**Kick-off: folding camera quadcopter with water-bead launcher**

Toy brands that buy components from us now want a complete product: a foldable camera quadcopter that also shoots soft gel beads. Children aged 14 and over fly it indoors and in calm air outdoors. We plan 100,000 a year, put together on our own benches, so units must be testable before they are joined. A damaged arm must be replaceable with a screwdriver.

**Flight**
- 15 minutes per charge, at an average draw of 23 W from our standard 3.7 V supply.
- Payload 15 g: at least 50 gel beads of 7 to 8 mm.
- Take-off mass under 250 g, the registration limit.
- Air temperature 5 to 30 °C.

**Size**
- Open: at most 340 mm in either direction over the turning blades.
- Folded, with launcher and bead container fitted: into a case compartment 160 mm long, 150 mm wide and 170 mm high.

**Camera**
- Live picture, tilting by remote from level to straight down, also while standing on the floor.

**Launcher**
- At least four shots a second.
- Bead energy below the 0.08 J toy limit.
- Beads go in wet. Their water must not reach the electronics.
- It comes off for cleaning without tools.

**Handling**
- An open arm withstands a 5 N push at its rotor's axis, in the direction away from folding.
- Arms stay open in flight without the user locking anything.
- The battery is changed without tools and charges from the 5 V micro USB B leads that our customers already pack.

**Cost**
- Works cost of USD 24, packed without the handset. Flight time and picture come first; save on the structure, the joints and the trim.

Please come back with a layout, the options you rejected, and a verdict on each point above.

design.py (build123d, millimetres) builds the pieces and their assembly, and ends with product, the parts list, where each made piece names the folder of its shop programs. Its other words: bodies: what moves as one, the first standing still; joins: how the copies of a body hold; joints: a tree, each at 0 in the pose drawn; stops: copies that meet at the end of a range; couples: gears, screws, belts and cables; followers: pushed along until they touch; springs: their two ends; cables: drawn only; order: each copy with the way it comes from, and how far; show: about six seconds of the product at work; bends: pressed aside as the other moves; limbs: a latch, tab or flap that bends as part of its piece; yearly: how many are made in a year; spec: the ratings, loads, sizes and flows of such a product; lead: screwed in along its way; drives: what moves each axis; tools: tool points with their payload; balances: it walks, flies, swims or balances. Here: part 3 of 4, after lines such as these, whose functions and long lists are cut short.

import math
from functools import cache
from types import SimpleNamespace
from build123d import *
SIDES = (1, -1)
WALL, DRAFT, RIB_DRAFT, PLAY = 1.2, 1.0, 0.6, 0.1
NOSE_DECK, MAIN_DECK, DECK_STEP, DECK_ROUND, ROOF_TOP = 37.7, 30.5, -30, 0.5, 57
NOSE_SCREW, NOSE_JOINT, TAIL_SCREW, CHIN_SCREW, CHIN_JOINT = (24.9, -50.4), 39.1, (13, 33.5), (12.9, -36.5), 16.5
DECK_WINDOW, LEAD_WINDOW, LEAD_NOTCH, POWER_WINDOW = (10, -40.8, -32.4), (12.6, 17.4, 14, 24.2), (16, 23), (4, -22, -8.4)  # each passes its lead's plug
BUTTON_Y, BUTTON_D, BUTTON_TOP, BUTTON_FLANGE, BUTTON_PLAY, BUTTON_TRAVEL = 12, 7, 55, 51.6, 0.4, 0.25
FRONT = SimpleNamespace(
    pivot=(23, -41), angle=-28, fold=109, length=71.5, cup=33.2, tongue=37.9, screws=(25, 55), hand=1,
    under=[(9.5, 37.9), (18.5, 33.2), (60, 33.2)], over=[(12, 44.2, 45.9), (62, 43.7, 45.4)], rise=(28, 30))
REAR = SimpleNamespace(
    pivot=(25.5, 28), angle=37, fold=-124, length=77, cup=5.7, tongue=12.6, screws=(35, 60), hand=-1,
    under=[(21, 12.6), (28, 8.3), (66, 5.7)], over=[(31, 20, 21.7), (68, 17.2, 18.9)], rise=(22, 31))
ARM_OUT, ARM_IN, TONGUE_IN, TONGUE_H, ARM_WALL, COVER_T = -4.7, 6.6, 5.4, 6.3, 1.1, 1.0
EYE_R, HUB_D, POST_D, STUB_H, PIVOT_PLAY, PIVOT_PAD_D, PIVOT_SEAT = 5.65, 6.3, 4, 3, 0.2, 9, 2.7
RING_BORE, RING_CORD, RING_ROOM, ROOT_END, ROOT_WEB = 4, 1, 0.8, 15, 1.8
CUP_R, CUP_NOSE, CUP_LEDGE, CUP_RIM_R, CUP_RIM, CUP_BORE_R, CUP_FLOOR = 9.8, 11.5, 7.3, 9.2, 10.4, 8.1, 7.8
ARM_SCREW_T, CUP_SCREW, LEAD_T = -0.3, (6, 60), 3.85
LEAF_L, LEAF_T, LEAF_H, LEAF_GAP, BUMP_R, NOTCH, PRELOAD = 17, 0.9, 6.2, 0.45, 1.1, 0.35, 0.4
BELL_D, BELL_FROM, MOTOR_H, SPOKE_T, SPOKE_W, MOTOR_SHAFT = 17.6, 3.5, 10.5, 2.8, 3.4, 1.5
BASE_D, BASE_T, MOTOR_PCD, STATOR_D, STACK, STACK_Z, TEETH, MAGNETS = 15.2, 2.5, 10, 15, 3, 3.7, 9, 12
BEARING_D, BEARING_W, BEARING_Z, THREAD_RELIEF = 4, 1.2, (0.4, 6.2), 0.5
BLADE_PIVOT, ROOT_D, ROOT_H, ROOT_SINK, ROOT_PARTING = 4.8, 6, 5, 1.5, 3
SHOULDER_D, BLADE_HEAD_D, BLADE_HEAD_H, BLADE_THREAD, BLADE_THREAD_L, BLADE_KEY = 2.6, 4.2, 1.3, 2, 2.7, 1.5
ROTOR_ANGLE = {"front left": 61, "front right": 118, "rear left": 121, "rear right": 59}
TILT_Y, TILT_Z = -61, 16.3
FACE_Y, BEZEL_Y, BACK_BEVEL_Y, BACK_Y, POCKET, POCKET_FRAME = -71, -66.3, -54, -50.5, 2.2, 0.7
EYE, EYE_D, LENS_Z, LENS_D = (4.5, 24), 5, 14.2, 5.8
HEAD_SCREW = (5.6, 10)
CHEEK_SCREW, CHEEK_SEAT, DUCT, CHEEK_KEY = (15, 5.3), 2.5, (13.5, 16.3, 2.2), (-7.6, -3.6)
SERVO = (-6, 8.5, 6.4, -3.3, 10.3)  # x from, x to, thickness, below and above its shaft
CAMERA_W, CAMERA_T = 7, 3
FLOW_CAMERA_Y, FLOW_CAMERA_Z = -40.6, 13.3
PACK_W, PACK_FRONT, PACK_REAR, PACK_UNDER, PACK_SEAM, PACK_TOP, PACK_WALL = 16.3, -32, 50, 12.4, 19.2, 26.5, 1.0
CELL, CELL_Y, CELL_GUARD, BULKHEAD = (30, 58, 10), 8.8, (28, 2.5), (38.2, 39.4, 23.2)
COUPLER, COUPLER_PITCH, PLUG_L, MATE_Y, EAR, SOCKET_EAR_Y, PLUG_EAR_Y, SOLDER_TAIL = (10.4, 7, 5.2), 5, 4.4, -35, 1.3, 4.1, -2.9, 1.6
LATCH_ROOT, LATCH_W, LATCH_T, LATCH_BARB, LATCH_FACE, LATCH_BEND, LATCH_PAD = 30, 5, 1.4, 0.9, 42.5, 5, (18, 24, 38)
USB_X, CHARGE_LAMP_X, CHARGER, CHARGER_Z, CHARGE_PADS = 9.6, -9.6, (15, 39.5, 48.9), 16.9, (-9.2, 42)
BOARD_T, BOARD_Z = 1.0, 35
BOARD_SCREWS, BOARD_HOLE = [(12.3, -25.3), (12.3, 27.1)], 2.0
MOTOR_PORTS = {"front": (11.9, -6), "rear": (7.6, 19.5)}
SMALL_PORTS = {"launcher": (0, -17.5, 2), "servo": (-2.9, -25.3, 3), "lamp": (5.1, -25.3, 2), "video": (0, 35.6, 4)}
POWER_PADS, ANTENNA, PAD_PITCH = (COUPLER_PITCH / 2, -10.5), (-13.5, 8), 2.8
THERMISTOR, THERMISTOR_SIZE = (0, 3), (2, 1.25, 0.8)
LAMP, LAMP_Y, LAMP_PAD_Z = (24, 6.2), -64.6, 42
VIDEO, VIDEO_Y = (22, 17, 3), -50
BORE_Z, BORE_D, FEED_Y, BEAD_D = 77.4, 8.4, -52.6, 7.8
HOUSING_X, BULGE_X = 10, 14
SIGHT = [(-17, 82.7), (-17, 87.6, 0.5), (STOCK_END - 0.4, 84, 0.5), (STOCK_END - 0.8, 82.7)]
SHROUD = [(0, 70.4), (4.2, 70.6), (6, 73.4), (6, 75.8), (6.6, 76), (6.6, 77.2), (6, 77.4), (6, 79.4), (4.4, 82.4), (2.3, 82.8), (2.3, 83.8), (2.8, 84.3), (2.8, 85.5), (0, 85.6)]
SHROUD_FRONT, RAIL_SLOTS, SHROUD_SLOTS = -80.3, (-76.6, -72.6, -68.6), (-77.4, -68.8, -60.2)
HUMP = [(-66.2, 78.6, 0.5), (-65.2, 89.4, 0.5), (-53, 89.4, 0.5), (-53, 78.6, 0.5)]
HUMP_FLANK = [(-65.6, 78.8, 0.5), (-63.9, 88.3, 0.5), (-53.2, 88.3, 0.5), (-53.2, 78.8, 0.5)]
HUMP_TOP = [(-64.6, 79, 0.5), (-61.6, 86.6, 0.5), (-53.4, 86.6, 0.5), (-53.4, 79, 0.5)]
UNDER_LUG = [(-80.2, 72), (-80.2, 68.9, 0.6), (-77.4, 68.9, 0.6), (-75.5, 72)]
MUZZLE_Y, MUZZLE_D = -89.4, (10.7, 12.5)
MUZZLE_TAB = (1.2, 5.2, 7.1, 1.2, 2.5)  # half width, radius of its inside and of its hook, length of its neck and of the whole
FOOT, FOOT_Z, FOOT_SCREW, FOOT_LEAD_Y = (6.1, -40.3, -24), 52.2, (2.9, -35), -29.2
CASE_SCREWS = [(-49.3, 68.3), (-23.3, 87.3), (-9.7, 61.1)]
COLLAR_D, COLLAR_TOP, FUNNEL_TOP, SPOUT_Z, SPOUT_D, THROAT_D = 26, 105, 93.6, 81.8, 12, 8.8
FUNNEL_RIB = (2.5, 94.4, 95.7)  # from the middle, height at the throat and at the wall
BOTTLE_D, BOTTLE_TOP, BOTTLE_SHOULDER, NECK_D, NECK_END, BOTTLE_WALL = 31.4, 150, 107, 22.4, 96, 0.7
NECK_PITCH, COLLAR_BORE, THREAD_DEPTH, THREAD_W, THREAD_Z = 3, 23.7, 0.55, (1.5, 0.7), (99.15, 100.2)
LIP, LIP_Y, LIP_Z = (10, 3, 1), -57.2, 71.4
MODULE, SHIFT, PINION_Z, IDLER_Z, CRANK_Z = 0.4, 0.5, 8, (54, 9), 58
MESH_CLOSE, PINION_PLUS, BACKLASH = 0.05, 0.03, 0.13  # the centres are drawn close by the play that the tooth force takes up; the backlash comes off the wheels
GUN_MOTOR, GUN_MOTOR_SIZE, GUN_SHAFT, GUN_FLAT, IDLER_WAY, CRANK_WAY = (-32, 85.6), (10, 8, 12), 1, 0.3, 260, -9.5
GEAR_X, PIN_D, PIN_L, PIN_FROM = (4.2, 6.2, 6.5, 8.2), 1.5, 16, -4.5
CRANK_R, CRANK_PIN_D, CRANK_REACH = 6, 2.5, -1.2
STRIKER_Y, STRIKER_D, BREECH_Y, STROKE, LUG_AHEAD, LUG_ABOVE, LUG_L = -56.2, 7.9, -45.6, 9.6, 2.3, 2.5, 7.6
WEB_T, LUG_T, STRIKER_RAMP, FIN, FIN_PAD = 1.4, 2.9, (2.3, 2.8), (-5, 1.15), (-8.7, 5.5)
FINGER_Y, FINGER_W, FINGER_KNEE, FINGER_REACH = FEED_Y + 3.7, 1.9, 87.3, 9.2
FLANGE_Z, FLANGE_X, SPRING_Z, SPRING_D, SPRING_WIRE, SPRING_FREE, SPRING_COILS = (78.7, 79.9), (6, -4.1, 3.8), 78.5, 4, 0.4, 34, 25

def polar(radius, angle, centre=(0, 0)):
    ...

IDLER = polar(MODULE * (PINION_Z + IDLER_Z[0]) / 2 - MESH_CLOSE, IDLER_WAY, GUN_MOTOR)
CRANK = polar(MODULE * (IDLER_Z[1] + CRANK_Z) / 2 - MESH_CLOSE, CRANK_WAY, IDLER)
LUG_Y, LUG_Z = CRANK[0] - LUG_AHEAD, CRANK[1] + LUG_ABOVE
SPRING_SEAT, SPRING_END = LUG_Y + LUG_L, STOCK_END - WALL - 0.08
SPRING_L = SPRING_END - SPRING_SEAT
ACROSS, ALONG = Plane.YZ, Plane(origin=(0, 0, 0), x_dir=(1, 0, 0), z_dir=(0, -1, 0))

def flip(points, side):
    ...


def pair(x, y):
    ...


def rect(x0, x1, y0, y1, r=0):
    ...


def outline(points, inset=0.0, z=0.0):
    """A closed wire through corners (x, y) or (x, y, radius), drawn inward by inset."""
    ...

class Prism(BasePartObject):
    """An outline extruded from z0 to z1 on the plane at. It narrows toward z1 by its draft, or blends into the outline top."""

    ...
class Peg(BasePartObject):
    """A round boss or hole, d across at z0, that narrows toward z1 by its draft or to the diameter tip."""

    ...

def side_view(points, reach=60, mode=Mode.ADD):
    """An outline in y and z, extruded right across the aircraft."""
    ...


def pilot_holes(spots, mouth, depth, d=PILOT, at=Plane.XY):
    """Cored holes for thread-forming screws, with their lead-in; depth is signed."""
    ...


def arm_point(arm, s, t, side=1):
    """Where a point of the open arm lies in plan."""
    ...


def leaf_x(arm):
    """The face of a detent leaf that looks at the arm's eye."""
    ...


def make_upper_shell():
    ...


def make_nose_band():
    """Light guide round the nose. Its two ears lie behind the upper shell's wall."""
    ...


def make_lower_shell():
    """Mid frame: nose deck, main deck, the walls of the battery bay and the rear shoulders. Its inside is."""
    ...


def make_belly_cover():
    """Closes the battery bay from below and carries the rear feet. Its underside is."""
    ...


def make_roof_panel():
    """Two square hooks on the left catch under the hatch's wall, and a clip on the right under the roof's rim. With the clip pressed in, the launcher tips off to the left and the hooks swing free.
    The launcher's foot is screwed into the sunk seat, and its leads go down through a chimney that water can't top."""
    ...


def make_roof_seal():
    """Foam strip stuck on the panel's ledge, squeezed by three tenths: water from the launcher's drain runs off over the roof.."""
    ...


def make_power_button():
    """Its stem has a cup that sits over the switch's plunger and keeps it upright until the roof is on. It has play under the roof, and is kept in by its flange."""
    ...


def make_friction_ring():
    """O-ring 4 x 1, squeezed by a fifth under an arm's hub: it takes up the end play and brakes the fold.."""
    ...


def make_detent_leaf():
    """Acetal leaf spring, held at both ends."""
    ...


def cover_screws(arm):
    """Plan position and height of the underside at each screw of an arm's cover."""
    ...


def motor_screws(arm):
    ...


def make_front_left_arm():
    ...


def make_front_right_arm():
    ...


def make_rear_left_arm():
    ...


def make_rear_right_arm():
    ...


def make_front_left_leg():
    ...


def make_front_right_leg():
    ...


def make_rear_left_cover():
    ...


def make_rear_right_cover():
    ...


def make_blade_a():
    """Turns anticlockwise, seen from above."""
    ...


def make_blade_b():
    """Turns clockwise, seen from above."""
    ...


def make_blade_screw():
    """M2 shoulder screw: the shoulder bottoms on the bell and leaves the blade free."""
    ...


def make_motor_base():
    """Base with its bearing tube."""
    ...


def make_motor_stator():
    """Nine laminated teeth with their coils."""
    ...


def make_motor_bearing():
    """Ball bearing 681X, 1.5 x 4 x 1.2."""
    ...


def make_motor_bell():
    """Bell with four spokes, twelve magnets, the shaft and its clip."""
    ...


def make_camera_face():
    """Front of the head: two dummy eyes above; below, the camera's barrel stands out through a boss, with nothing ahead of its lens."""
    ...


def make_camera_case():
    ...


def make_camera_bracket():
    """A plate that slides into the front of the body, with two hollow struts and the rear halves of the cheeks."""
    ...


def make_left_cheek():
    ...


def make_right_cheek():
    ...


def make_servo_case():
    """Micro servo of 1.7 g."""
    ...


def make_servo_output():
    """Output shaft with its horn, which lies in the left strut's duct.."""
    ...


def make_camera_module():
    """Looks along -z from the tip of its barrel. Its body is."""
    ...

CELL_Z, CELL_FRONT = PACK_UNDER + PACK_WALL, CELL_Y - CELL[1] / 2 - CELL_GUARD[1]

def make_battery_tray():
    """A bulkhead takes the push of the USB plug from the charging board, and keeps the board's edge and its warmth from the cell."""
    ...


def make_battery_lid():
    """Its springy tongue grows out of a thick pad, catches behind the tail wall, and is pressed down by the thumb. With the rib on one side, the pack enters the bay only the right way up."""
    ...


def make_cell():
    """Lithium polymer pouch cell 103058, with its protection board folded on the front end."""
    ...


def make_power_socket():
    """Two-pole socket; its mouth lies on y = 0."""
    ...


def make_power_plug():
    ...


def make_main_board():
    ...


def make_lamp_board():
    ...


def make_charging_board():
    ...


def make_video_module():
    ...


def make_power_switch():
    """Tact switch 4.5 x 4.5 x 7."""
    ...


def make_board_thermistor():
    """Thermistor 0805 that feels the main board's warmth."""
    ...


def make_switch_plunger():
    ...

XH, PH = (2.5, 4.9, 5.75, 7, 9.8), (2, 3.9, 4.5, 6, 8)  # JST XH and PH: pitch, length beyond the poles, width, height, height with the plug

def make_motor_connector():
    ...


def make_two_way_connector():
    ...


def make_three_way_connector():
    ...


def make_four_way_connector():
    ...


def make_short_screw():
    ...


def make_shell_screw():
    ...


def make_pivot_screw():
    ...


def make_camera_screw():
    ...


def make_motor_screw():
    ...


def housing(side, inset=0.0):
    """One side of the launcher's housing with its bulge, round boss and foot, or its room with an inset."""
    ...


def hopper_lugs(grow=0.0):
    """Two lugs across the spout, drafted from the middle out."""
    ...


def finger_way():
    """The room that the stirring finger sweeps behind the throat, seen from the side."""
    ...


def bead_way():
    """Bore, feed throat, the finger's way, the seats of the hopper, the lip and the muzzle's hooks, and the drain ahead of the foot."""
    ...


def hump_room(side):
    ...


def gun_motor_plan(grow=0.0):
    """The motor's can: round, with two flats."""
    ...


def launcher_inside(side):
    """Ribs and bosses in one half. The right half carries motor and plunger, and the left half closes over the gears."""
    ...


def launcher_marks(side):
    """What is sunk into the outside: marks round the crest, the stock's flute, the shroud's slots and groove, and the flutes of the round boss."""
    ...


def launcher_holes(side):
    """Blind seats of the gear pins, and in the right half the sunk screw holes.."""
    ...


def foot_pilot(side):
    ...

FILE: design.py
def launcher_skin(side):
    """One half of the launcher as a solid."""
    with BuildPart() as part:
        Prism(flip(SHROUD, side), 1 - SHROUD_FRONT, 53.4, at=ALONG)
        Prism(rect(SHROUD_FRONT, -50, 60, 100), 0, side * HOUSING_X, RIB_DRAFT, at=ACROSS, mode=Mode.INTERSECT)
        loft([Face(outline(plan, z=side * x).moved(ACROSS.location)) for plan, x in ((HUMP, 0), (HUMP_FLANK, 3), (HUMP_TOP, 5.4))])
        Prism(UNDER_LUG, 0, side * 2.6, 3, at=ACROSS)
        Prism(SIGHT, 0, side * 1.2, DRAFT, at=ACROSS)
        add(housing(side))
    return part.part


def launcher_half(side):
    with BuildPart() as part:
        add(launcher_skin(side))
        add([housing(side, WALL), hump_room(side)], mode=Mode.SUBTRACT)
        add(launcher_inside(side))
        add([bead_way(), launcher_marks(side), launcher_holes(side), foot_pilot(side)], mode=Mode.SUBTRACT)
        if side > 0:
            pilot_holes(CASE_SCREWS, -0.6, 5.6, at=ACROSS)
    return part.part


def make_left_launcher_half():
    return launcher_half(1)


def make_right_launcher_half():
    return launcher_half(-1)


def thread_turn(root, way, z):
    """One right-handed turn of the bottle's thread, standing out from the radius root toward way."""
    (base, tip), crest = THREAD_W, root + way * THREAD_DEPTH
    with BuildPart() as part:
        with BuildSketch(Plane.XZ):
            Polygon(*[(root - way * 0.15, z - base / 2 - 0.1), (crest, z - tip / 2), (crest, z + tip / 2), (root - way * 0.15, z + base / 2 + 0.1)][::way], align=None)
        sweep(path=Edge.make_helix(NECK_PITCH, NECK_PITCH * 0.97, root, center=(0, 0, z)), is_frenet=True)
    return part.part.rotate(Axis.Z, 20)


def hopper_slot():
    """The stirring finger's slot in the back of the funnel."""
    with BuildPart() as part:
        Prism(rect(-WEB_T / 2 - 0.4, WEB_T / 2 + 0.4, FEED_Y + 2, FEED_Y + COLLAR_D), SPOUT_Z - 1, FUNNEL_TOP, RIB_DRAFT)
        side_view(finger_way(), mode=Mode.INTERSECT)
    return part.part


def make_hopper():
    """Collar and funnel. The bottle screws into the collar, and two lugs on the spout are trapped between the launcher's halves.
    Two ribs make one side of the funnel upright."""
    bore, mouth = COLLAR_BORE / 2, NECK_D / 2 - BOTTLE_WALL + 0.3
    with BuildPart() as part:
        with BuildSketch(Plane.XZ.offset(-FEED_Y)):
            Polygon((THROAT_D / 2, SPOUT_Z), (SPOUT_D / 2, SPOUT_Z), (COLLAR_D / 2 - 0.06, FUNNEL_TOP), (COLLAR_D / 2 + 0.06, COLLAR_TOP), (bore + 0.35, COLLAR_TOP), (bore + 0.1, COLLAR_TOP - 0.3),
                    (bore - 0.1, NECK_END - PLAY), (mouth, NECK_END - PLAY), (mouth - 0.05, FUNNEL_TOP - 0.6), align=None)
        revolve(axis=Axis((0, FEED_Y, 0), (0, 0, 1)))
        with Locations((0, FEED_Y)):
            add(thread_turn(bore, -1, THREAD_Z[1]))
        with BuildPart():
            hopper_lugs()
            Peg(SPOUT_D - 1, SPOUT_Z - 1, SPOUT_Z + 3, (0, FEED_Y), 0, mode=Mode.SUBTRACT)
        with BuildPart():
            for way in SIDES:
                Prism(rect(THROAT_D / 2, COLLAR_D, FEED_Y + way * (FUNNEL_RIB[0] - 0.65), FEED_Y + way * (FUNNEL_RIB[0] + 0.65)), SPOUT_Z, NECK_END, RIB_DRAFT)
            Prism([(0, SPOUT_Z), (bore, SPOUT_Z), (bore, FUNNEL_RIB[2]), (THROAT_D / 2, FUNNEL_RIB[1]), (0, FUNNEL_RIB[1])], 0, -2 * FEED_Y, at=ALONG, mode=Mode.INTERSECT)
            with BuildPart(mode=Mode.INTERSECT):
                Peg(SPOUT_D - 1.2, SPOUT_Z, FUNNEL_TOP, (0, FEED_Y), tip=2 * bore - 0.4)
                Peg(2 * bore - 0.4, FUNNEL_TOP, NECK_END, (0, FEED_Y), 0)
        add(hopper_slot(), mode=Mode.SUBTRACT)
    return part.part


def bottle_profile(inset=0.0):
    r, neck = BOTTLE_D / 2, NECK_D / 2
    corners = [(-5, NECK_END - 5), (neck, NECK_END - 5), (neck, BOTTLE_SHOULDER - 0.3, 0.8), (r, BOTTLE_SHOULDER + 0.7, 3.6), (r, BOTTLE_TOP, 4.6), (-5, BOTTLE_TOP)]  # a flat bottom
    return Face(outline(corners, inset)) & Face(outline(rect(0, r + 1, NECK_END - 3 * inset, BOTTLE_TOP + 2)))


def bottle_solid(inset=0.0):
    with BuildPart() as part:
        with BuildSketch(Plane.XZ):
            add(bottle_profile(inset))
        revolve(axis=Axis.Z)
        if not inset:
            add(thread_turn(NECK_D / 2, 1, THREAD_Z[0]))
    return part.part


def make_bottle():
    """Stands mouth down in the hopper's collar."""
    with BuildPart() as part:
        add(bottle_solid())
        add(bottle_solid(BOTTLE_WALL), mode=Mode.SUBTRACT)
    return part.part


def make_muzzle():
    """Two hooks behind it are trapped between the launcher's halves, so the three screws open all of it."""
    length, r, (half, inner, hook, neck, tab_l) = SHROUD_FRONT - MUZZLE_Y, MUZZLE_D[1] / 2, MUZZLE_TAB
    with BuildPart() as part:
        with BuildSketch(Plane.XZ):
            Polygon((BORE_D / 2 + 0.2, 0), (r, 0), (r - 0.08, 3.4), (MUZZLE_D[0] / 2 + 0.05, length - 0.3), (MUZZLE_D[0] / 2 - 0.25, length), (BORE_D / 2 + 0.08, length), align=None)
        revolve(axis=Axis.Z)
        with BuildPart():
            Peg(2 * r, 0, -neck, draft=0)
            Peg(2 * hook, -neck, -tab_l, draft=0)
            Prism(rect(-half, half, -hook - 1, hook + 1), 0, -tab_l, mode=Mode.INTERSECT)
            Prism(rect(-r, r, -inner, inner), 0, -tab_l, mode=Mode.SUBTRACT)
    return part.part


def gear_plan(teeth, shift, turn=0.0):
    """Involute teeth of 20 degrees, the first one at the angle turn. A pinion's are shifted outward, and a wheel's inward."""
    pitch, angle = MODULE * teeth / 2, math.radians(20)
    base, root, tip = pitch * math.cos(angle), pitch + MODULE * (shift - 1.3), pitch + MODULE * (shift + (0.95 if shift > 0 else 1))
    extra = PINION_PLUS if shift > 0 else -PINION_PLUS - BACKLASH
    involute = lambda r: math.tan(a := math.acos(min(base / r, 1))) - a
    half = lambda r: math.degrees((math.pi / 2 + 2 * shift * math.tan(angle) + extra / MODULE) / teeth + involute(pitch) - involute(r))
    radii, edges = [root, (max(base, root) + tip) / 2, tip], []
    for k in range(teeth):
        middle = turn + 360 * k / teeth
        up, down = ([polar(r, middle + way * half(r)) for r in radii][::-way] for way in (-1, 1))
        edges += [Edge.make_three_point_arc(*up), Edge.make_line(up[-1], down[0]), Edge.make_three_point_arc(*down), Edge.make_line(down[-1], polar(root, middle + 360 / teeth - half(root)))]
    return Face(Wire(edges))


def toothed(teeth, shift, turn, z0, z1):
    extrude(gear_plan(teeth, shift, turn).moved(Pos(0, 0, z0)), z1 - z0, (0, 0, 1))


def flatted(d, flat, z0, z1):
    """A round with one flat, toward +x."""
    with BuildPart() as part:
        Peg(d, z0, z1, draft=0)
        Prism(rect(flat, d, -d, d), z0, z1, mode=Mode.SUBTRACT)
    return part.part


def make_motor_pinion():
    """Driven by the shaft's flat, and trapped between the flat's end and the wall."""
    with BuildPart() as part:
        toothed(PINION_Z, SHIFT, IDLER_WAY, GEAR_X[2] - 0.1, GEAR_X[3] + 0.2)
        add(flatted(GUN_SHAFT - 0.012, GUN_FLAT, 0, 10), mode=Mode.SUBTRACT)
    return part.part


def make_idler_gear():
    """Wheel and pinion in one."""
    with BuildPart() as part:
        toothed(IDLER_Z[0], -SHIFT, IDLER_WAY + 180 + 180 / IDLER_Z[0], GEAR_X[2], GEAR_X[3])
        toothed(IDLER_Z[1], SHIFT, CRANK_WAY, GEAR_X[0] - 0.2, GEAR_X[2])
        Peg(PIN_D + 0.1, 0, 10, draft=0, mode=Mode.SUBTRACT)
    return part.part


CRANK_ANGLE = 180 - math.degrees(math.acos((LUG_AHEAD + CRANK_PIN_D / 2) / CRANK_R))


def make_crank_wheel():
    """Its pin draws the plunger back and slips off under the lug, once a turn."""
    with BuildPart() as part:
        toothed(CRANK_Z, -SHIFT, CRANK_WAY + 180 + 180 / CRANK_Z, *GEAR_X[:2])
        Peg(3.5, GEAR_X[0], CRANK_REACH - 0.1)
        Peg(CRANK_PIN_D + 0.08, GEAR_X[0], CRANK_REACH, polar(CRANK_R, CRANK_ANGLE))
        Peg(PIN_D + 0.1, -5, 10, draft=0, mode=Mode.SUBTRACT)
    return part.part


def make_plunger():
    """Striker, web, guide flange with two stop shoulders, lug, guide fin and spring peg. The striker stays in the bore at full stroke, and a ramp on it lifts the next bead onto the web.
    The finger on the web stirs the beads in the funnel at each shot.."""
    r, end, (stop_x, right_x, left_x), (ramp_from, ramp_l) = STRIKER_D / 2, SPRING_SEAT, FLANGE_X, STRIKER_RAMP
    low, high, tip_y, tip_z = BORE_Z - r + 0.1, BORE_Z + r - 0.1, FINGER_Y - FINGER_REACH, FINGER_KNEE + FINGER_REACH
    finger = [(FINGER_Y + FINGER_W, high, 0.8), (FINGER_Y + FINGER_W, FINGER_KNEE + 0.1, 2), (tip_y + 1, tip_z + 1, 0.6), (tip_y, tip_z, 0.6), (FINGER_Y, FINGER_KNEE, 1.5), (FINGER_Y, high, 0.6)]
    web = [(STRIKER_Y + 0.5, low), (BREECH_Y - 0.9, low), (BREECH_Y + 0.9, FLANGE_Z[0] + 0.2), (LUG_Y + 1, FLANGE_Z[0] + 0.2), (LUG_Y + 1, high - 0.5), (BREECH_Y + 3, high - 0.5),
           (BREECH_Y + 1, high), *finger, (STRIKER_Y + 0.5, high)]
    flange = [(-2.9, STRIKER_Y + 0.6), (2.9, STRIKER_Y + 0.6), (2.9, BREECH_Y + 0.1), (stop_x, BREECH_Y + 0.1), (stop_x, BREECH_Y + 2), (left_x, BREECH_Y + 5), (left_x, end),
              (right_x, end), (right_x, LUG_Y), (-stop_x, LUG_Y - 2), (-stop_x, BREECH_Y + 0.1), (-2.9, BREECH_Y + 0.1)]
    ramp = [(STRIKER_Y + k * ramp_l, BORE_Z + ramp_from + k * (high - BORE_Z - ramp_from)) for k in (-0.3, 1.3)]
    with BuildPart() as part:
        for side in SIDES:
            Prism(rect(STRIKER_Y - 0.1, end + 0.1, *FLANGE_Z), 0, side * (stop_x + 0.5), RIB_DRAFT, at=ACROSS)
        Prism(flange, 70, 90, mode=Mode.INTERSECT)
        with BuildPart():
            for side in SIDES:
                Prism(rect(STRIKER_Y, STRIKER_Y + 1.6, 70, 90), 0, side * 5, RIB_DRAFT, at=ACROSS)
            with BuildPart(mode=Mode.INTERSECT):
                Peg(STRIKER_D, -STRIKER_Y - 0.3, -STRIKER_Y + 0.1, (0, BORE_Z), tip=STRIKER_D - 0.8, at=ALONG)
                Peg(STRIKER_D, -STRIKER_Y - 0.3, -STRIKER_Y - 2, (0, BORE_Z), 0, at=ALONG)
        side_view(web, WEB_T / 2)
        for side in SIDES:
            Prism([*ramp, (ramp[0][0], ramp[1][1])], 0, side * r, -RIB_DRAFT, at=ACROSS, mode=Mode.SUBTRACT)
        side_view([(LUG_Y, LUG_Z, 0.2), (FIN[0], LUG_Z, 0.3), (FIN[0], LUG_Z + FIN[1], 0.3), (end, LUG_Z + FIN[1], 0.5), (end, high - 0.4), (LUG_Y, high - 0.4)], LUG_T / 2)
        Peg(2.8, 0.5 - end, -end - 10, (0, SPRING_Z), tip=2.5, at=ALONG)
    return part.part


def make_plunger_spring():
    with BuildPart() as part:
        Peg(SPRING_D, 0, SPRING_L, draft=0)
        Peg(SPRING_D - 2 * SPRING_WIRE, 0, SPRING_L, draft=0, mode=Mode.SUBTRACT)
    return part.part


def make_bead_lip():
    """A silicone strip across the bottom of the bore that keeps the waiting bead from rolling out."""
    with BuildPart() as part:
        Prism(rect(-LIP[0] / 2, LIP[0] / 2, 0, LIP[1], 0.5), 0, LIP[2])
    return part.part


def make_launcher_motor():
    """Brushed motor M10, along z with its middle at the origin."""
    length = GUN_MOTOR_SIZE[2]
    with BuildPart() as part:
        extrude(gun_motor_plan(), length / 2, both=True)
        Peg(GUN_SHAFT + 0.03, length / 2 - 4, length, draft=0, mode=Mode.SUBTRACT)
        with Locations(pair(2, -2.4)):
            Prism(rect(-0.6, 0.6, -0.15, 0.15), -length / 2, -length / 2 - 1.6)
    return part.part


def make_launcher_motor_shaft():
    with BuildPart() as part:
        Peg(GUN_SHAFT, GUN_MOTOR_SIZE[2] / 2 - 3.95, GEAR_X[2] - 0.1, draft=0)
        add(flatted(GUN_SHAFT, GUN_FLAT, GEAR_X[2] - 0.1, GEAR_X[3] + 0.2))
    return part.part


def make_gear_pin():
    with BuildPart() as part:
        Peg(PIN_D, 0, PIN_L, draft=0)
        chamfer(part.edges().filter_by(GeomType.CIRCLE), 0.15)
    return part.part


def make_bead():
    with BuildPart() as part:
        Sphere(BEAD_D / 2)
    return part.part


# ---------------------------------------------------------------- places
QUADS = [("front left", FRONT, 1), ("front right", FRONT, -1), ("rear left", REAR, 1), ("rear right", REAR, -1)]
SPIN = (1, -1, -1, 1)  # anticlockwise rotors carry blade A
UPSIDE_DOWN, TO_RIGHT, TO_FRONT, TO_REAR = Rot(180, 0, 0), Rot(0, -90, 0), Rot(90, 0, 0), Rot(-90, 0, 0)
BOARD_TOP, FUNNEL_BEADS = BOARD_Z + BOARD_T, 3


def heading(arm, side):
    return arm.angle if side > 0 else 180 - arm.angle


def arm_place(arm, side):
    return Pos(side * arm.pivot[0], arm.pivot[1]) * Rot(0, 0, heading(arm, side))


def motor_centre(arm, side, up=0.0):
    return (*arm_point(arm, arm.length, 0, side), arm.cup + CUP_FLOOR + up)


def motor_place(arm, side):
    return Pos(*motor_centre(arm, side)) * Rot(0, 0, heading(arm, side))


def blade_pivot(name, arm, side, k):
    return (*polar(BLADE_PIVOT, ROTOR_ANGLE[name] + 180 * k, motor_centre(arm, side)), arm.cup + CUP_FLOOR + MOTOR_H)


def blade_places(spin=None, lift=0.0):
    return [Pos(0, 0, lift) * Pos(*blade_pivot(*quad, k)) * Rot(0, 0, ROTOR_ANGLE[quad[0]] + 180 * k) for quad, way in zip(QUADS, SPIN) if spin in (None, way) for k in (0, 1)]


def gear_place(centre):
    return Pos(0, *centre) * ACROSS.location


def bead_spots():
    """Beads in the throat, the funnel, the neck and five layers of the bottle."""
    ring = lambda count, radius, z, turn: [(*polar(radius, turn + 360 * k / count, (0, FEED_Y)), z) for k in range(count)]
    spots = [(0, FEED_Y - 0.3, BORE_Z + STRIKER_D / 2 + BEAD_D / 2), (-4.7, FEED_Y - 4, 93), (-4.7, FEED_Y + 4, 93)] + ring(4, 6.3, 101.5, 45) + ring(4, 6.3, 107.7, 0)
    for layer in range(5):
        spots += ring(8, 10.9, 115 + 7.3 * layer, 3 + 22.5 * (layer % 2))
    return spots + [(0, FEED_Y, 112.5 + 7.9 * k) for k in range(5)]


if __name__ == "__main__":
    short_screw, shell_screw, pivot_screw, camera_screw, motor_screw = make_short_screw(), make_shell_screw(), make_pivot_screw(), make_camera_screw(), make_motor_screw()

    leaf, base, stator, bearing, bell, blade_screw = make_detent_leaf(), make_motor_base(), make_motor_stator(), make_motor_bearing(), make_motor_bell(), make_blade_screw()
    blade_a, blade_b, camera, pin, bead = make_blade_a(), make_blade_b(), make_camera_module(), make_gear_pin(), make_bead()
    motor_connector, two_way, friction_ring = make_motor_connector(), make_two_way_connector(), make_friction_ring()
    assembly = Compound(children=[
        Pos(0, 0, 0) * make_lower_shell(),  # Lower shell-1
        Pos(0, 0, 0) * make_upper_shell(),  # Upper shell-1
        Pos(0, 0, 0) * make_belly_cover(),  # Belly cover-1
        Pos(0, 0, 0) * make_nose_band(),  # Nose band-1
        Pos(0, 0, 0) * make_roof_panel(),  # Roof panel-1
        Pos(0, 0, 0) * make_roof_seal(),  # Roof seal-1
        Pos(0, BUTTON_Y, 0) * make_power_button(),  # Power button-1
        arm_place(FRONT, 1) * make_front_left_arm(),  # Front left arm-1
        arm_place(FRONT, -1) * make_front_right_arm(),  # Front right arm-1
        arm_place(REAR, 1) * make_rear_left_arm(),  # Rear left arm-1
        arm_place(REAR, -1) * make_rear_right_arm(),  # Rear right arm-1
        arm_place(FRONT, 1) * make_front_left_leg(),  # Front left leg-1
        arm_place(FRONT, -1) * make_front_right_leg(),  # Front right leg-1
        arm_place(REAR, 1) * make_rear_left_cover(),  # Rear left cover-1
        arm_place(REAR, -1) * make_rear_right_cover(),  # Rear right cover-1
        *[Pos(side * leaf_x(arm), arm.pivot[1], arm.tongue - PIVOT_PLAY + LEAF_H / 2) * Rot(0, 0, 90 - 90 * side) * leaf for _, arm, side in QUADS],  # Detent leaf
        *[Pos(side * arm.pivot[0], arm.pivot[1], arm.tongue - PIVOT_PLAY + RING_ROOM / 2) * friction_ring for _, arm, side in QUADS],  # Friction ring
        *[motor_place(arm, side) * base for _, arm, side in QUADS],  # Motor base
        *[motor_place(arm, side) * stator for _, arm, side in QUADS],  # Motor stator
        *[motor_place(arm, side) * Pos(0, 0, z) * bearing for _, arm, side in QUADS for z in BEARING_Z],  # Motor bearing
        *[Pos(*motor_centre(arm, side)) * Rot(0, 0, ROTOR_ANGLE[name]) * bell for name, arm, side in QUADS],  # Motor bell
        *[place * blade_a for place in blade_places(1, 0.02)],  # Blade A
        *[place * blade_b for place in blade_places(-1, 0.02)],  # Blade B
        *[place * blade_screw for place in blade_places()],  # Blade screw
        *[Pos(*arm_point(arm, s, t, side), arm.cup + CUP_LEDGE - ARM_WALL) * UPSIDE_DOWN * motor_screw for _, arm, side in QUADS for s, t in motor_screws(arm)],  # Motor screw
        *[Pos(*arm_point(arm, s, t, side), z + 1.5) * UPSIDE_DOWN * short_screw for _, arm, side in QUADS for s, t, z in cover_screws(arm)],  # Cover screw
        *[Pos(side * arm.pivot[0], arm.pivot[1], arm.tongue - PIVOT_PLAY - PIVOT_SEAT) * UPSIDE_DOWN * pivot_screw for _, arm, side in QUADS],  # Pivot screw
        *[Pos(*p, z - WALL) * UPSIDE_DOWN * shell_screw for spot, z in ((NOSE_SCREW, NOSE_JOINT), (TAIL_SCREW, MAIN_DECK), (CHIN_SCREW, CHIN_JOINT)) for p in pair(*spot)],  # Shell screw
        Pos(0, 0, BOARD_Z) * make_main_board(),  # Main board-1
        *[Pos(*p, BOARD_TOP) * short_screw for spot in BOARD_SCREWS for p in pair(*spot)],  # Board screw
        *[Pos(*p, BOARD_TOP) * Rot(0, 0, 90) * motor_connector for spot in MOTOR_PORTS.values() for p in pair(*spot)],  # Motor connector
        *[Pos(*SMALL_PORTS[name][:2], BOARD_TOP) * two_way for name in ("launcher", "lamp")],  # Two-way connector
        Pos(*SMALL_PORTS["servo"][:2], BOARD_TOP) * make_three_way_connector(),  # Servo connector-1
        Pos(*SMALL_PORTS["video"][:2], BOARD_TOP) * make_four_way_connector(),  # Video connector-1
        Pos(0, BUTTON_Y, BOARD_TOP) * make_power_switch(),  # Power switch-1
        Pos(0, BUTTON_Y, BOARD_TOP) * make_switch_plunger(),  # Switch plunger-1
        Pos(*THERMISTOR, BOARD_TOP) * make_board_thermistor(),  # Board thermistor-1
        Pos(0, LAMP_Y, NOSE_DECK + LAMP[1] / 2) * TO_FRONT * make_lamp_board(),  # Lamp board-1
        Pos(0, VIDEO_Y, NOSE_DECK) * make_video_module(),  # Video module-1
        Pos(0, FLOW_CAMERA_Y, FLOW_CAMERA_Z) * camera,  # Flow camera-1
        Pos(0, 0, 0) * make_camera_bracket(),  # Camera bracket-1
        Pos(0, 0, 0) * make_left_cheek(),  # Left cheek-1
        Pos(0, 0, 0) * make_right_cheek(),  # Right cheek-1
        Pos(0, 0, 0) * make_camera_face(),  # Camera face-1
        Pos(0, 0, 0) * make_camera_case(),  # Camera case-1
        Pos(0, FACE_Y + POCKET + WALL, LENS_Z) * TO_REAR * camera,  # Front camera-1
        Pos(0, TILT_Y, TILT_Z) * make_servo_case(),  # Tilt servo-1
        Pos(0, TILT_Y, TILT_Z) * make_servo_output(),  # Servo output-1
        *[Pos(side * HEAD_SCREW[0], TILT_Y + 1.5, HEAD_SCREW[1]) * TO_REAR * camera_screw for side in SIDES],  # Camera screw
        *[Pos(side * CHEEK_SCREW[0], TILT_Y - CHEEK_SEAT, TILT_Z + CHEEK_SCREW[1]) * TO_FRONT * camera_screw for side in SIDES],  # Cheek screw
        Pos(0, 0, 0) * make_battery_tray(),  # Battery tray-1
        Pos(0, 0, 0) * make_battery_lid(),  # Battery lid-1
        Pos(0, CELL_Y, CELL_Z) * make_cell(),  # Cell-1
        Pos(0, 0, CHARGER_Z) * make_charging_board(),  # Charging board-1
        Pos(0, MATE_Y, PACK_SEAM) * make_power_socket(),  # Power socket-1
        Pos(0, MATE_Y, PACK_SEAM) * make_power_plug(),  # Power plug-1
        Pos(0, 0, 0) * make_left_launcher_half(),  # Left launcher half-1
        Pos(0, 0, 0) * make_right_launcher_half(),  # Right launcher half-1
        Pos(0, 0, 0) * make_hopper(),  # Hopper-1
        Pos(0, FEED_Y, 0) * make_bottle(),  # Bottle-1
        Pos(0, SHROUD_FRONT, BORE_Z) * TO_FRONT * make_muzzle(),  # Muzzle-1
        gear_place(GUN_MOTOR) * make_launcher_motor(),  # Launcher motor-1
        gear_place(GUN_MOTOR) * make_launcher_motor_shaft(),  # Launcher motor shaft-1
        gear_place(GUN_MOTOR) * make_motor_pinion(),  # Motor pinion-1
        gear_place(IDLER) * make_idler_gear(),  # Idler gear-1
        gear_place(CRANK) * make_crank_wheel(),  # Crank wheel-1
        *[gear_place(centre) * Pos(0, 0, PIN_FROM) * pin for centre in (IDLER, CRANK)],  # Gear pin
        Pos(0, 0, 0) * make_plunger(),  # Plunger-1
        Pos(0, SPRING_SEAT, SPRING_Z) * TO_REAR * make_plunger_spring(),  # Plunger spring-1
        Pos(0, LIP_Y + LIP[2] / 2, LIP_Z) * TO_FRONT * make_bead_lip(),  # Bead lip-1
        *[Pos(-1.8, *centre) * TO_RIGHT * shell_screw for centre in CASE_SCREWS],  # Launcher screw
        *[Pos(*p, FOOT_Z - WALL) * UPSIDE_DOWN * shell_screw for p in pair(*FOOT_SCREW)],  # Foot screw
        *[Pos(*spot) * bead for spot in bead_spots()],  # Gel bead
    ])

# ---------------------------------------------------------------- product
GREY, BLACK, IVORY = "#a4a6aa plastic", "#202022 plastic", "#f0eee6 plastic"
UP, DOWN, LEFT, RIGHT, FORE, AFT = [0, 0, 1], [0, 0, -1], [1, 0, 0], [-1, 0, 0], [0, -1, 0], [0, 1, 0]
MOTOR = "brushless outrunner motor 1503, 3800 KV, 0.26 ohm, 3.7 V 3 A, 3.6 A peak, shaft 1.5"
SERVO_NAME, GUN_MOTOR_NAME, SWITCH_NAME = "micro servo 1.7 g, 3.7 V, 0.015 N m", "brushed DC motor M10, 3.7 V 20000 rpm, 1 mN m and 1 A stalled, flatted shaft", "tact switch 4.5 x 4.5 x 7"
BLADES = [["Blade A-1", "Blade A-2"], ["Blade B-1", "Blade B-2"], ["Blade B-3", "Blade B-4"], ["Blade A-3", "Blade A-4"]]
BLADE_SWING, CRANK_RATIO, IDLER_RATIO = 130, CRANK_Z / IDLER_Z[1], IDLER_Z[0] / PINION_Z


def made(name, material, finish, **more):
    return {name: {"folder": name.lower().replace(" ", "_"), "material": material, "finish": finish, **more}}


def thread(male, d, pitch, start, end):
    return {"male": male, "d": d, "pitch": pitch, "from": list(start), "to": list(end)}


def copies(name, first, count=1):
    return [f"{name}-{k}" for k in range(first, first + count)]


def put(names, way=None, travel=30):
    return {"put": [names] if isinstance(names, str) else names, **({"from": way, "travel": travel} if way else {})}


pieces = {}
for piece in ("Lower shell", "Upper shell", "Belly cover", "Roof panel", "Power button", "Front left arm", "Front right arm", "Rear left arm", "Rear right arm", "Front left leg",
              "Front right leg", "Rear left cover", "Rear right cover", "Camera bracket", "Left cheek", "Right cheek", "Battery tray", "Battery lid"):
    pieces |= made(piece, "ABS", GREY)
for piece in ("Camera face", "Camera case", "Left launcher half", "Right launcher half"):
    pieces |= made(piece, "ABS", BLACK)
for piece, stuff in (("Motor pinion", "acetal (POM)"), ("Idler gear", "PA6"), ("Crank wheel", "acetal (POM)"), ("Plunger", "PA6")):
    pieces |= made(piece, stuff, IVORY)
for piece in ("Main board", "Lamp board", "Charging board"):
    pieces |= made(piece, "FR4", "green")
pieces |= {
    **made("Nose band", "PC", "#e4e6e6 plastic"), **made("Muzzle", "ABS", "chrome", inside=BLACK), **made("Bead lip", "silicone", "white rubber"),
    **made("Blade A", "PA6", BLACK), **made("Blade B", "PA6", BLACK), **made("Detent leaf", "acetal (POM)", IVORY, flexible=True),
    **made("Plunger spring", "stainless steel 304", "stainless steel"),
    **made("Blade screw", "cold-heading steel C10C", "blackened steel", threads=[thread(True, BLADE_THREAD, 0.4, (0, 0, 0), (0, 0, -BLADE_THREAD_L))]),
    **made("Hopper", "PP", BLACK), **made("Bottle", "PET", "clear"),
    "Motor base": {"bought": MOTOR, "material": "aluminium", "finish": "black anodised", "grams": 1.0,
                   "threads": [thread(False, 1.6, 0.35, (*polar(MOTOR_PCD / 2, a), 0), (*polar(MOTOR_PCD / 2, a), BASE_T)) for a in (0, 120, 240)]},
    "Motor stator": {"bought": MOTOR, "material": "copper on silicon steel", "finish": "copper", "grams": 3.2},
    "Motor bearing": {"bought": MOTOR, "material": "steel", "finish": "steel", "grams": 0.1},
    "Motor bell": {"bought": MOTOR, "material": "aluminium and steel", "finish": "aluminium", "grams": 2.9,
                   "threads": [thread(False, BLADE_THREAD, 0.4, (x, 0, MOTOR_H - THREAD_RELIEF), (x, 0, MOTOR_H - SPOKE_T)) for x, _ in pair(BLADE_PIVOT, 0)]},
    "Tilt servo": {"bought": SERVO_NAME, "material": "plastic", "finish": "black plastic", "grams": 1.55},
    "Servo output": {"bought": SERVO_NAME, "material": "plastic", "finish": IVORY, "grams": 0.15},
    "Launcher motor": {"bought": GUN_MOTOR_NAME, "material": "steel", "finish": "zinc steel", "grams": 2.9},
    "Launcher motor shaft": {"bought": GUN_MOTOR_NAME, "material": "steel", "finish": "steel", "grams": 0.04},
    "Power switch": {"bought": SWITCH_NAME, "material": "plastic", "finish": "steel", "grams": 0.1},
    "Switch plunger": {"bought": SWITCH_NAME, "material": "plastic", "finish": "black plastic", "grams": 0.02},
    "Board thermistor": {"bought": "NTC thermistor 0805, 10 kilohm", "material": "ceramic", "finish": "black plastic", "grams": 0.01},
    "Cell": {"bought": "lithium polymer pouch cell 103058, 3.7 V 1800 mAh 15 C, with protection board and its thermistor", "material": "foil pouch, lithium polymer", "finish": "silver foil", "grams": 34},
    "Power socket": {"bought": "two-pole battery socket with fixing ears, 2 mm contacts, 15 A", "material": "nylon and brass", "finish": "black plastic", "grams": 0.6},
    "Power plug": {"bought": "two-pole battery plug with fixing ears, 2 mm pins, 15 A", "material": "nylon and brass", "finish": "black plastic", "grams": 0.6},
    "Front camera": {"bought": "camera module 7 x 7, 720p, 3.3 V", "material": "plastic and glass", "finish": "black plastic", "grams": 0.4},
    "Flow camera": {"bought": "optical flow camera module 7 x 7, 3.3 V", "material": "plastic and glass", "finish": "black plastic", "grams": 0.4},
    "Video module": {"bought": "2.4 GHz Wi-Fi video module for two cameras, 3.7 V 0.8 W", "material": "circuit board with shield", "finish": "steel", "grams": 1.8},
    "Motor connector": {"bought": "JST XH socket with plug, 3 poles, 3 A", "material": "nylon", "finish": IVORY, "grams": 0.4},
    "Two-way connector": {"bought": "JST PH socket with plug, 2 poles, 2 A", "material": "nylon", "finish": IVORY, "grams": 0.15},
    "Servo connector": {"bought": "JST PH socket with plug, 3 poles, 2 A", "material": "nylon", "finish": IVORY, "grams": 0.2},
    "Video connector": {"bought": "JST PH socket with plug, 4 poles, 2 A", "material": "nylon", "finish": IVORY, "grams": 0.25},
    "Friction ring": {"bought": "ORING 4x1", "material": "EPDM rubber", "finish": "black rubber"},
    "Roof seal": {"bought": "self-adhesive closed-cell EPDM foam strip 2 x 1", "material": "EPDM foam", "finish": "black rubber", "grams": 0.02},
    "Motor screw": {"bought": "ISO7045 M1.6x4"},  # these and the blade screws go in with thread locker
    "Gear pin": {"bought": "ISO2338 1.5x16"}, "Pivot screw": {"bought": "TAPPING 1.7x10"},
    "Cover screw": {"bought": "TAPPING 1.7x5"}, "Board screw": {"bought": "TAPPING 1.7x5"},
    "Shell screw": {"bought": "TAPPING 1.7x6"}, "Launcher screw": {"bought": "TAPPING 1.7x6"}, "Foot screw": {"bought": "TAPPING 1.7x6"},
    "Camera screw": {"bought": "TAPPING 1.4x6"}, "Cheek screw": {"bought": "TAPPING 1.4x6"},
    "Gel bead": {"bought": "water gel bead 7 to 8 mm", "material": "hydrogel", "finish": "#2f7fe0 plastic", "grams": 0.25, "prop": True, "rattles": True},
}

bodies = {
    "frame": ["Lower shell-1"], "camera head": ["Camera face-1", "Camera case-1", "Front camera-1", "Tilt servo-1", *copies("Camera screw", 1, 2)],
    "battery": ["Battery tray-1", "Battery lid-1", "Cell-1", "Charging board-1", "Power socket-1"], "button": ["Power button-1", "Switch plunger-1"],
    "pinion": ["Motor pinion-1", "Launcher motor shaft-1"], "idler": ["Idler gear-1"], "crank": ["Crank wheel-1"], "plunger": ["Plunger-1"],
    "bottle": ["Bottle-1", *copies("Gel bead", FUNNEL_BEADS + 1, len(bead_spots()) - FUNNEL_BEADS)]}
joints = [
    {"name": "camera tilt", "type": "hinge", "on": "frame", "moves": "camera head", "at": [0, TILT_Y, TILT_Z], "axis": LEFT, "range": [0, 90]},
    {"name": "launcher crank", "type": "hinge", "on": "frame", "moves": "crank", "at": [0, *CRANK], "axis": RIGHT},
    {"name": "launcher idler", "type": "hinge", "on": "frame", "moves": "idler", "at": [0, *IDLER], "axis": RIGHT},
    {"name": "launcher pinion", "type": "hinge", "on": "frame", "moves": "pinion", "at": [0, *GUN_MOTOR], "axis": RIGHT},
    {"name": "plunger", "type": "slide", "on": "frame", "moves": "plunger", "at": [0, LUG_Y, BORE_Z], "axis": AFT, "range": [0, STROKE]},
    {"name": "battery", "type": "slide", "on": "frame", "moves": "battery", "at": [0, 0, PACK_SEAM], "axis": AFT, "range": [0, 85], "comes_out": True,
     "after": {"battery latch": LATCH_BEND}, "holds_by": ["Battery lid-1", "Lower shell-1"]},  # the lid's latch catches behind the tail wall
    {"name": "bottle", "type": "screw", "on": "frame", "moves": "bottle", "at": [0, FEED_Y, NECK_END], "axis": UP, "pitch": NECK_PITCH, "range": [0, 1080], "comes_out": True},
    {"name": "power button", "type": "slide", "on": "frame", "moves": "button", "at": [0, BUTTON_Y, BUTTON_FLANGE], "axis": DOWN, "range": [-BUTTON_PLAY, BUTTON_TRAVEL],
     "holds_by": ["Switch plunger-1", "Power switch-1"]}]  # in its play under the roof the button rises alone, without the switch's plunger
drives = [
    {"joint": "camera tilt", "by": ["Servo output-1", "Tilt servo-1"], "rated": 0.007, "peak": 0.015, "speed": 60},
    {"joint": "launcher crank", "by": ["Launcher motor-1", "Launcher motor shaft-1"], "rated": 0.009, "peak": 0.033, "speed": 2000}]
stops, arm_groups = [], []

# To fold: the blades are laid back first, then the rear arms swing forward, then the front arms back. Angles are those of the left side.
STOW_ROTOR, STOW_BLADE = {"front": 82, "rear": 103}, 82


def stowed(name, side):
    """Joint values that lay one rotor's blades ready for folding."""
    turned = 90 + side * (STOW_ROTOR[name.split()[0]] - 90) - ROTOR_ANGLE[name]
    return {f"{name} rotor": turned * SPIN[list(ROTOR_ANGLE).index(name)], f"{name} blade 1": side * STOW_BLADE, f"{name} blade 2": -side * STOW_BLADE}


def spun(turns):
    return {f"{name} rotor": 360 * turns for name, _, _ in QUADS}


def folded(which, share):
    return {f"{name} fold": share * abs(arm.fold) for name, arm, _ in QUADS if arm is which}


for n, (name, arm, side) in enumerate(QUADS):
    beam, cover = f"{name.capitalize()} arm-1", f"{name.capitalize()} {'leg' if arm is FRONT else 'cover'}-1"
    fixed, motor_screw_names, cover_screw_names = [f"Motor base-{n + 1}", f"Motor stator-{n + 1}", *copies("Motor bearing", 2 * n + 1, 2)], copies("Motor screw", 3 * n + 1, 3), copies("Cover screw", 4 * n + 1, 4)
    bodies[f"{name} arm"] = [beam, cover, *fixed, *motor_screw_names, *cover_screw_names]
    bodies[f"{name} rotor"] = [f"Motor bell-{n + 1}", *copies("Blade screw", 2 * n + 1, 2)]
    behind = name.replace("front", "rear")
    first = stowed(name, side) | (stowed(behind, side) | {f"{behind} fold": abs(REAR.fold)} if arm is FRONT else {})
    joints += [
        {"name": f"{name} fold", "type": "hinge", "on": "frame", "moves": f"{name} arm", "at": [side * arm.pivot[0], arm.pivot[1], arm.tongue], "axis": [0, 0, side * arm.hand],
         "range": [0, abs(arm.fold)], "after": first, "holds_by": [f"Detent leaf-{n + 1}", beam]},
        {"name": f"{name} rotor", "type": "hinge", "on": f"{name} arm", "moves": f"{name} rotor", "at": list(motor_centre(arm, side)), "axis": [0, 0, SPIN[n]]}]
    stops += [{"joint": f"{name} fold", "at": 0, "between": [beam, "Upper shell-1" if arm is FRONT else "Belly cover-1"]},
              {"joint": f"{name} fold", "at": abs(arm.fold), "between": [beam, "Upper shell-1" if arm is FRONT else "Belly cover-1"]}]
    drives.append({"joint": f"{name} rotor", "by": [f"Motor stator-{n + 1}", f"Motor bell-{n + 1}"], "rated": 0.006, "peak": 0.0087, "speed": 51500})
    for k, blade in enumerate(BLADES[n]):
        bodies[f"{name} blade {k + 1}"] = [blade]
        joints.append({"name": f"{name} blade {k + 1}", "type": "hinge", "on": f"{name} rotor", "moves": f"{name} blade {k + 1}", "at": list(blade_pivot(name, arm, side, k)), "axis": UP,
                       "range": [-BLADE_SWING, BLADE_SWING], "holds_by": "load"})
    arm_groups.append({"group": f"{name} arm", "steps": [put(beam), put([*fixed, f"Motor bell-{n + 1}"], UP), put(motor_screw_names, DOWN), put(cover, DOWN), put(cover_screw_names, DOWN)]})

# The bottle is filled through its neck, from its bottom up.
filling = [{"put": [f"Gel bead-{k + 1}"], "path": [[-0.42 * x, 0.42 * (FEED_Y - y), -1], [0, 0, NECK_END - BEAD_D - z]] if math.hypot(x, y - FEED_Y) > 7 else [[0, 0, NECK_END - BEAD_D - z]]}
           for k, (x, y, z) in sorted(enumerate(bead_spots()), key=lambda bead: -bead[1][2]) if k >= FUNNEL_BEADS]
DRAWN_BACK = {"aside": {"Plunger-1": [0, STROKE, 0]}}  # takes the stirring finger out of the throat
CONNECTORS = [*copies("Motor connector", 1, 4), *copies("Two-way connector", 1, 2), "Servo connector-1", "Video connector-1"]


def lead(d, colour, *corners):
    """A cable through corners (body, x, y, z), each rounded to 3.3 diameters."""
    spots = [Vector(*corner[1:]) for corner in corners]
    ways = [(b - a).normalized() for a, b in zip(spots, spots[1:])]
    through = [(corners[0][0], spots[0], ways[0])]
    for (body, *_), spot, a, b in zip(corners[1:], spots[1:], ways, ways[1:]):
        reach = 3.3 * d * math.tan(math.radians(a.get_angle(b)) / 2)
        through += [(body, spot - a * reach, a), (body, spot + b * reach, b)]
    through.append((corners[-1][0], spots[-1], ways[-1]))
    return {"d": d, "finish": f"{colour} rubber", "through": [[body, [round(v, 2) for v in spot], [round(v, 3) for v in way]] for body, spot, way in through]}


def cores(d, colours, *corners):
    """Wires of the diameter d that run side by side along one way."""
    ring = d / 2 / math.sin(math.pi / len(colours)) + 0.01
    through = lead(d + 2 * ring, colours[0], *corners)["through"]
    wires, across = [{"d": d, "finish": f"{colour} rubber", "through": []} for colour in colours], Plane((0, 0, 0), z_dir=through[0][2]).x_dir
    for (_, _, before), (body, spot, way) in zip(through[:1] + through, through):
        before, ahead = Vector(before).normalized(), Vector(way).normalized()
        across -= (before + ahead) * (across.dot(ahead) / (1 + before.dot(ahead)))
        for k, wire in enumerate(wires):
            u, v = polar(ring, 360 * k / len(wires))
            wire["through"].append([body, [round(c, 2) for c in Vector(spot) + across * u + ahead.cross(across) * v], way])
    return wires


def on(body, *points, side=1):
    return [(body, side * x, y, z) for x, y, z in points]


def motor_leads(name, arm, side):
    """Three phase wires of 28 AWG: down out of the motor, along the arm, over the eye, through a loop of slack under the roof, and into their plug."""
    x, y = MOTOR_PORTS[name.split()[0]]
    top, drop, beside = arm.tongue + TONGUE_H, arm.length - 5.4, LEAD_T - 0.7
    channel = [(drop, 0, arm.cup + CUP_FLOOR + STACK_Z - 0.8), (drop, 0, arm.cup + 4.2), (arm.length - 12, beside, arm.cup + 4.4), (24, beside, top - 3), (4.4, beside, top - 2.3), (0, LEAD_T - 0.05, top - 1.8), (-2.4, LEAD_T + 0.1, top - 0.9)]
    if arm is FRONT:
        inside = [(19.9, -35.3, 45.6), (13.1, -36.1, 46.6), (13.1, -30.4, 46.6), (15.2, -24, 46.6), (15.2, -18, 46.6), (15, y - 6.6, 50.1), (x, y, 50.2)]
    else:
        inside = [(21, 20.2, 21.5), (16.7, y, 26.6), (16.7, y, 45), (14.5, y - 13, 49), (x, y - 7.5, 50.2), (x, y, 50.2)]
    return cores(0.6, ("black", "red", "blue"), *on(f"{name} arm", *[(*arm_point(arm, s, t), z) for s, t, z in channel], side=side), *on("frame", *inside, (x, y, BOARD_TOP + XH[4]), side=side))


# One rail: the cell's 3.7 V, 15 A at full throttle and 16 A at most, through the pack's socket, the plug and two 20 AWG leads to the main board. It feeds
#   the four three-phase bridges: 28 AWG leads, JST XH. A blocked motor would draw 14 A; each controller reads a shunt and holds it to 3.6 A. The motors run without sensors or brakes;
#   the launcher's transistor with its flyback diode (1 A stalled): two wires through the panel's chimney, JST PH;
#   the lamp board (20 mA, switched by a transistor): two wires, JST PH;
# and, behind the power latch,
#   the tilt servo (0.2 A): three cores through the right trunnion and strut, JST PH;
#   the video module (0.25 A): four cores, JST PH; it feeds both cameras with 3.3 V through their own leads;
#   a 3 V regulator (0.1 A) for flight controller, speed controllers, gyro, barometer and radio, which sit on the main board.
# The power button closes the latch, and the flight controller holds it until the next long press or a flat cell; with the latch open, resistors hold all bridges off.
# The stop is a command of the handset: the controller then opens all bridges and the launcher's transistor.
# The flight controller also reads the main board's thermistor, and eases the throttle back when the board runs hot.
# In the pack, a switching charger takes 5 V from its USB socket and charges the cell through two wires; a third brings it the cell's thermistor.
# Motors and servo come with their plugs on, and the battery plug is soldered to the board on the bench: each passes its way as it is.
PLUG_TOP, VIDEO_PORT = BOARD_TOP + PH[4], (VIDEO_Y + VIDEO[1] / 2, NOSE_DECK + 1.9)
DUCT_X, WINDOW_Y, POLES = -(DUCT[0] + DUCT[1]) / 2, sum(DECK_WINDOW[1:]) / 2, ((1, "red"), (-1, "black"))
PLUG_TAIL, SOCKET_TAIL = MATE_Y - PLUG_L - SOLDER_TAIL, MATE_Y + COUPLER[1] + SOLDER_TAIL / 2
(SERVO_X, SERVO_Y, _), (LAMP_PORT_X, LAMP_PORT_Y, _), (_, GUN_PORT_Y, _), (_, VIDEO_PORT_Y, _) = (SMALL_PORTS[name] for name in ("servo", "lamp", "launcher", "video"))
cables = [wire for quad in QUADS for wire in motor_leads(*quad)] + [
    *cores(0.4, ("brown", "red", "orange"), *on("camera head", (SERVO[0], TILT_Y, TILT_Z + 0.6)),
         *on("frame", (DUCT_X, TILT_Y, TILT_Z + 0.6), (DUCT_X, -42.2, TILT_Z + 0.6), (-9.6, -39.6, 24), (-9, WINDOW_Y + 2.6, 31), (-9, WINDOW_Y + 2.6, 40), (-5, -31, 47.2), (SERVO_X, SERVO_Y, 47.2), (SERVO_X, SERVO_Y, PLUG_TOP))),
    lead(0.9, "black", *on("camera head", (-CAMERA_W / 2, -65.4, TILT_Z - 0.6), (-6.6, -65.4, TILT_Z - 0.6), (-9.2, TILT_Y - 0.2, TILT_Z - 0.6)),
         *on("frame", (DUCT_X, TILT_Y - 0.2, TILT_Z - 0.6), (DUCT_X, -42.2, TILT_Z - 0.6), (-7.5, -41.6, 20), (-7.5, WINDOW_Y - 1, 30), (-7.5, WINDOW_Y - 1, VIDEO_PORT[1]), (-7.5, *VIDEO_PORT))),
    lead(0.9, "black", *on("frame", (0, FLOW_CAMERA_Y, FLOW_CAMERA_Z + CAMERA_T), (0, FLOW_CAMERA_Y, 26), (0, WINDOW_Y - 1, 32), (0, WINDOW_Y - 1, VIDEO_PORT[1]), (0, *VIDEO_PORT))),
    *cores(0.5, ("black", "red", "white", "yellow"), *on("frame", (7.5, *VIDEO_PORT), (7.5, -37, VIDEO_PORT[1]), (8, -28, 46.5), (8, -14, 46.5), (3.8, 2, 48), (3.8, 22, 48), (0, VIDEO_PORT_Y, 48.2), (0, VIDEO_PORT_Y, PLUG_TOP))),
    lead(0.6, "grey", *on("frame", (*ANTENNA, BOARD_TOP), (*ANTENNA, 44), (-16.9, ANTENNA[1] - 5, 44), (-17.2, -18, 44))),  # the radio's quarter-wave antenna, taped to the wall
    lead(0.6, "grey", *on("frame", (VIDEO[0] / 2, VIDEO_Y - 4, NOSE_DECK + 0.6), (20, VIDEO_Y - 4, NOSE_DECK + 0.6), (21, -63, NOSE_DECK + 0.3), (14.5, -66.5, NOSE_DECK + 0.3)))]  # the same for Wi-Fi
for pole, colour in POLES:
    plug_x, terminal_y = pole * COUPLER_PITCH / 2, GUN_MOTOR[0] + 2 * pole
    cables += [
        lead(1.3, colour, *on("frame", (plug_x, PLUG_TAIL + SOLDER_TAIL / 2, PACK_SEAM + 0.9), (plug_x, PLUG_TAIL + SOLDER_TAIL / 2, 28.2), (plug_x, POWER_PADS[1], 28.2), (plug_x, POWER_PADS[1], BOARD_Z))),
        lead(0.7, colour, *on("frame", (-7.2, terminal_y, GUN_MOTOR[1] - 2.5), (-7.2, terminal_y, 79), (-7.2, pole * 0.6 - 30.8, 74.5), (-7.2, pole * 0.6 - 30.8, 65), (pole, FOOT_LEAD_Y, 60),
                              (pole, FOOT_LEAD_Y, 48.6), (pole, GUN_PORT_Y - 5, 48.2), (pole / 2 - 6.2, GUN_PORT_Y + 4.5, 47.5),
                              (pole / 2 - 6.2, -pole / 2 - 3.5, 47.5), (-pole, -pole / 2 - 3.5, 47.5), (-pole, GUN_PORT_Y, 47.5), (-pole, GUN_PORT_Y, PLUG_TOP))),  # its loop lets the panel lift clear of the plug
        lead(0.7, colour, *on("frame", *[(LAMP_PORT_X + pole * PAD_PITCH / 2, y, LAMP_PAD_Z) for y in (LAMP_Y, -44)],
                              *[(LAMP_PORT_X + pole, y, z) for y, z in ((-33, 47), (LAMP_PORT_Y, 47), (LAMP_PORT_Y, PLUG_TOP))])),
        lead(1.3, colour, *on("battery", (12.6, CELL_FRONT, PACK_SEAM), (12.6, SOCKET_TAIL + 0.1, PACK_SEAM), (COUPLER_PITCH / 2 + 0.9, SOCKET_TAIL + 0.1, PACK_SEAM), side=pole))]
for k, colour in (*POLES, (0, "white")):
    way = ((CELL_FRONT + 1.2, CELL_Z + CELL[2] + 0.35), (CELL_Y, CELL_Z + CELL[2] + 0.5), (CHARGE_PADS[1], CELL_Z + CELL[2] + 0.5), (CHARGE_PADS[1], CHARGER_Z + BOARD_T))
    cables.append(lead(0.7, colour, *on("battery", *[(CHARGE_PADS[0] + k * PAD_PITCH, y, z) for y, z in way])))
product = {
    "name": "Folding camera quadcopter with gel bead launcher",
    "yearly": 100000,
    "pieces": pieces,
    "bodies": bodies,
    "joins": [["Battery tray-1", "Battery lid-1", "weld"],
              ["Cell-1", "Battery tray-1", "glue"], ["Video module-1", "Lower shell-1", "glue"],  # both on double-sided tape
              ["Roof panel-1", "Upper shell-1", "snap"], ["Front camera-1", "Camera face-1", "glue"], ["Flow camera-1", "Belly cover-1", "glue"],
              ["Roof seal-1", "Upper shell-1", "glue"], ["Motor pinion-1", "Launcher motor shaft-1", "press"],
              *[[part_name, "Main board-1", "solder"] for part_name in (*CONNECTORS, "Power switch-1", "Board thermistor-1")]],
    "joints": joints,
    "stops": stops + [{"joint": "plunger", "at": 0, "between": ["Plunger-1", "Right launcher half-1"]}, {"joint": "plunger", "at": STROKE, "between": ["Plunger-1", "Right launcher half-1"]},
                      {"joint": "battery", "at": 0, "between": ["Power socket-1", "Power plug-1"]},
                      {"joint": "power button", "at": -BUTTON_PLAY, "between": ["Power button-1", "Upper shell-1"]}, {"joint": "power button", "at": BUTTON_TRAVEL, "between": ["Switch plunger-1", "Power switch-1"]}],
    "drives": drives,
    "couples": [{"follows": "launcher idler", "drive": "launcher crank", "ratio": -CRANK_RATIO, "between": ["Idler gear-1", "Crank wheel-1"]},
                {"follows": "launcher pinion", "drive": "launcher idler", "ratio": -IDLER_RATIO, "between": ["Motor pinion-1", "Idler gear-1"]}],
    "followers": [{"joint": "plunger", "between": ["Plunger-1", "Crank wheel-1"], "toward": -1}],
    "springs": [{"copy": "Plunger spring-1", "from": ["frame", [0, SPRING_END, SPRING_Z]], "to": ["plunger", [0, SPRING_SEAT, SPRING_Z]]}],
    "limbs": [{"name": "battery latch", "of": "Battery lid-1", "box": [[-LATCH_W - 0.5, LATCH_ROOT + 0.5, PACK_TOP - LATCH_T - 0.3], [LATCH_W + 0.5, PACK_REAR + 1, PACK_TOP + 2]],
               "at": [0, LATCH_ROOT, PACK_TOP - LATCH_T / 2], "axis": RIGHT, "range": [0, LATCH_BEND]}],
    "bends": [[f"Detent leaf-{n + 1}", f"{name.capitalize()} arm-1"] for n, (name, _, side) in enumerate(QUADS) if side > 0],  # the right arms bend their leaves alike
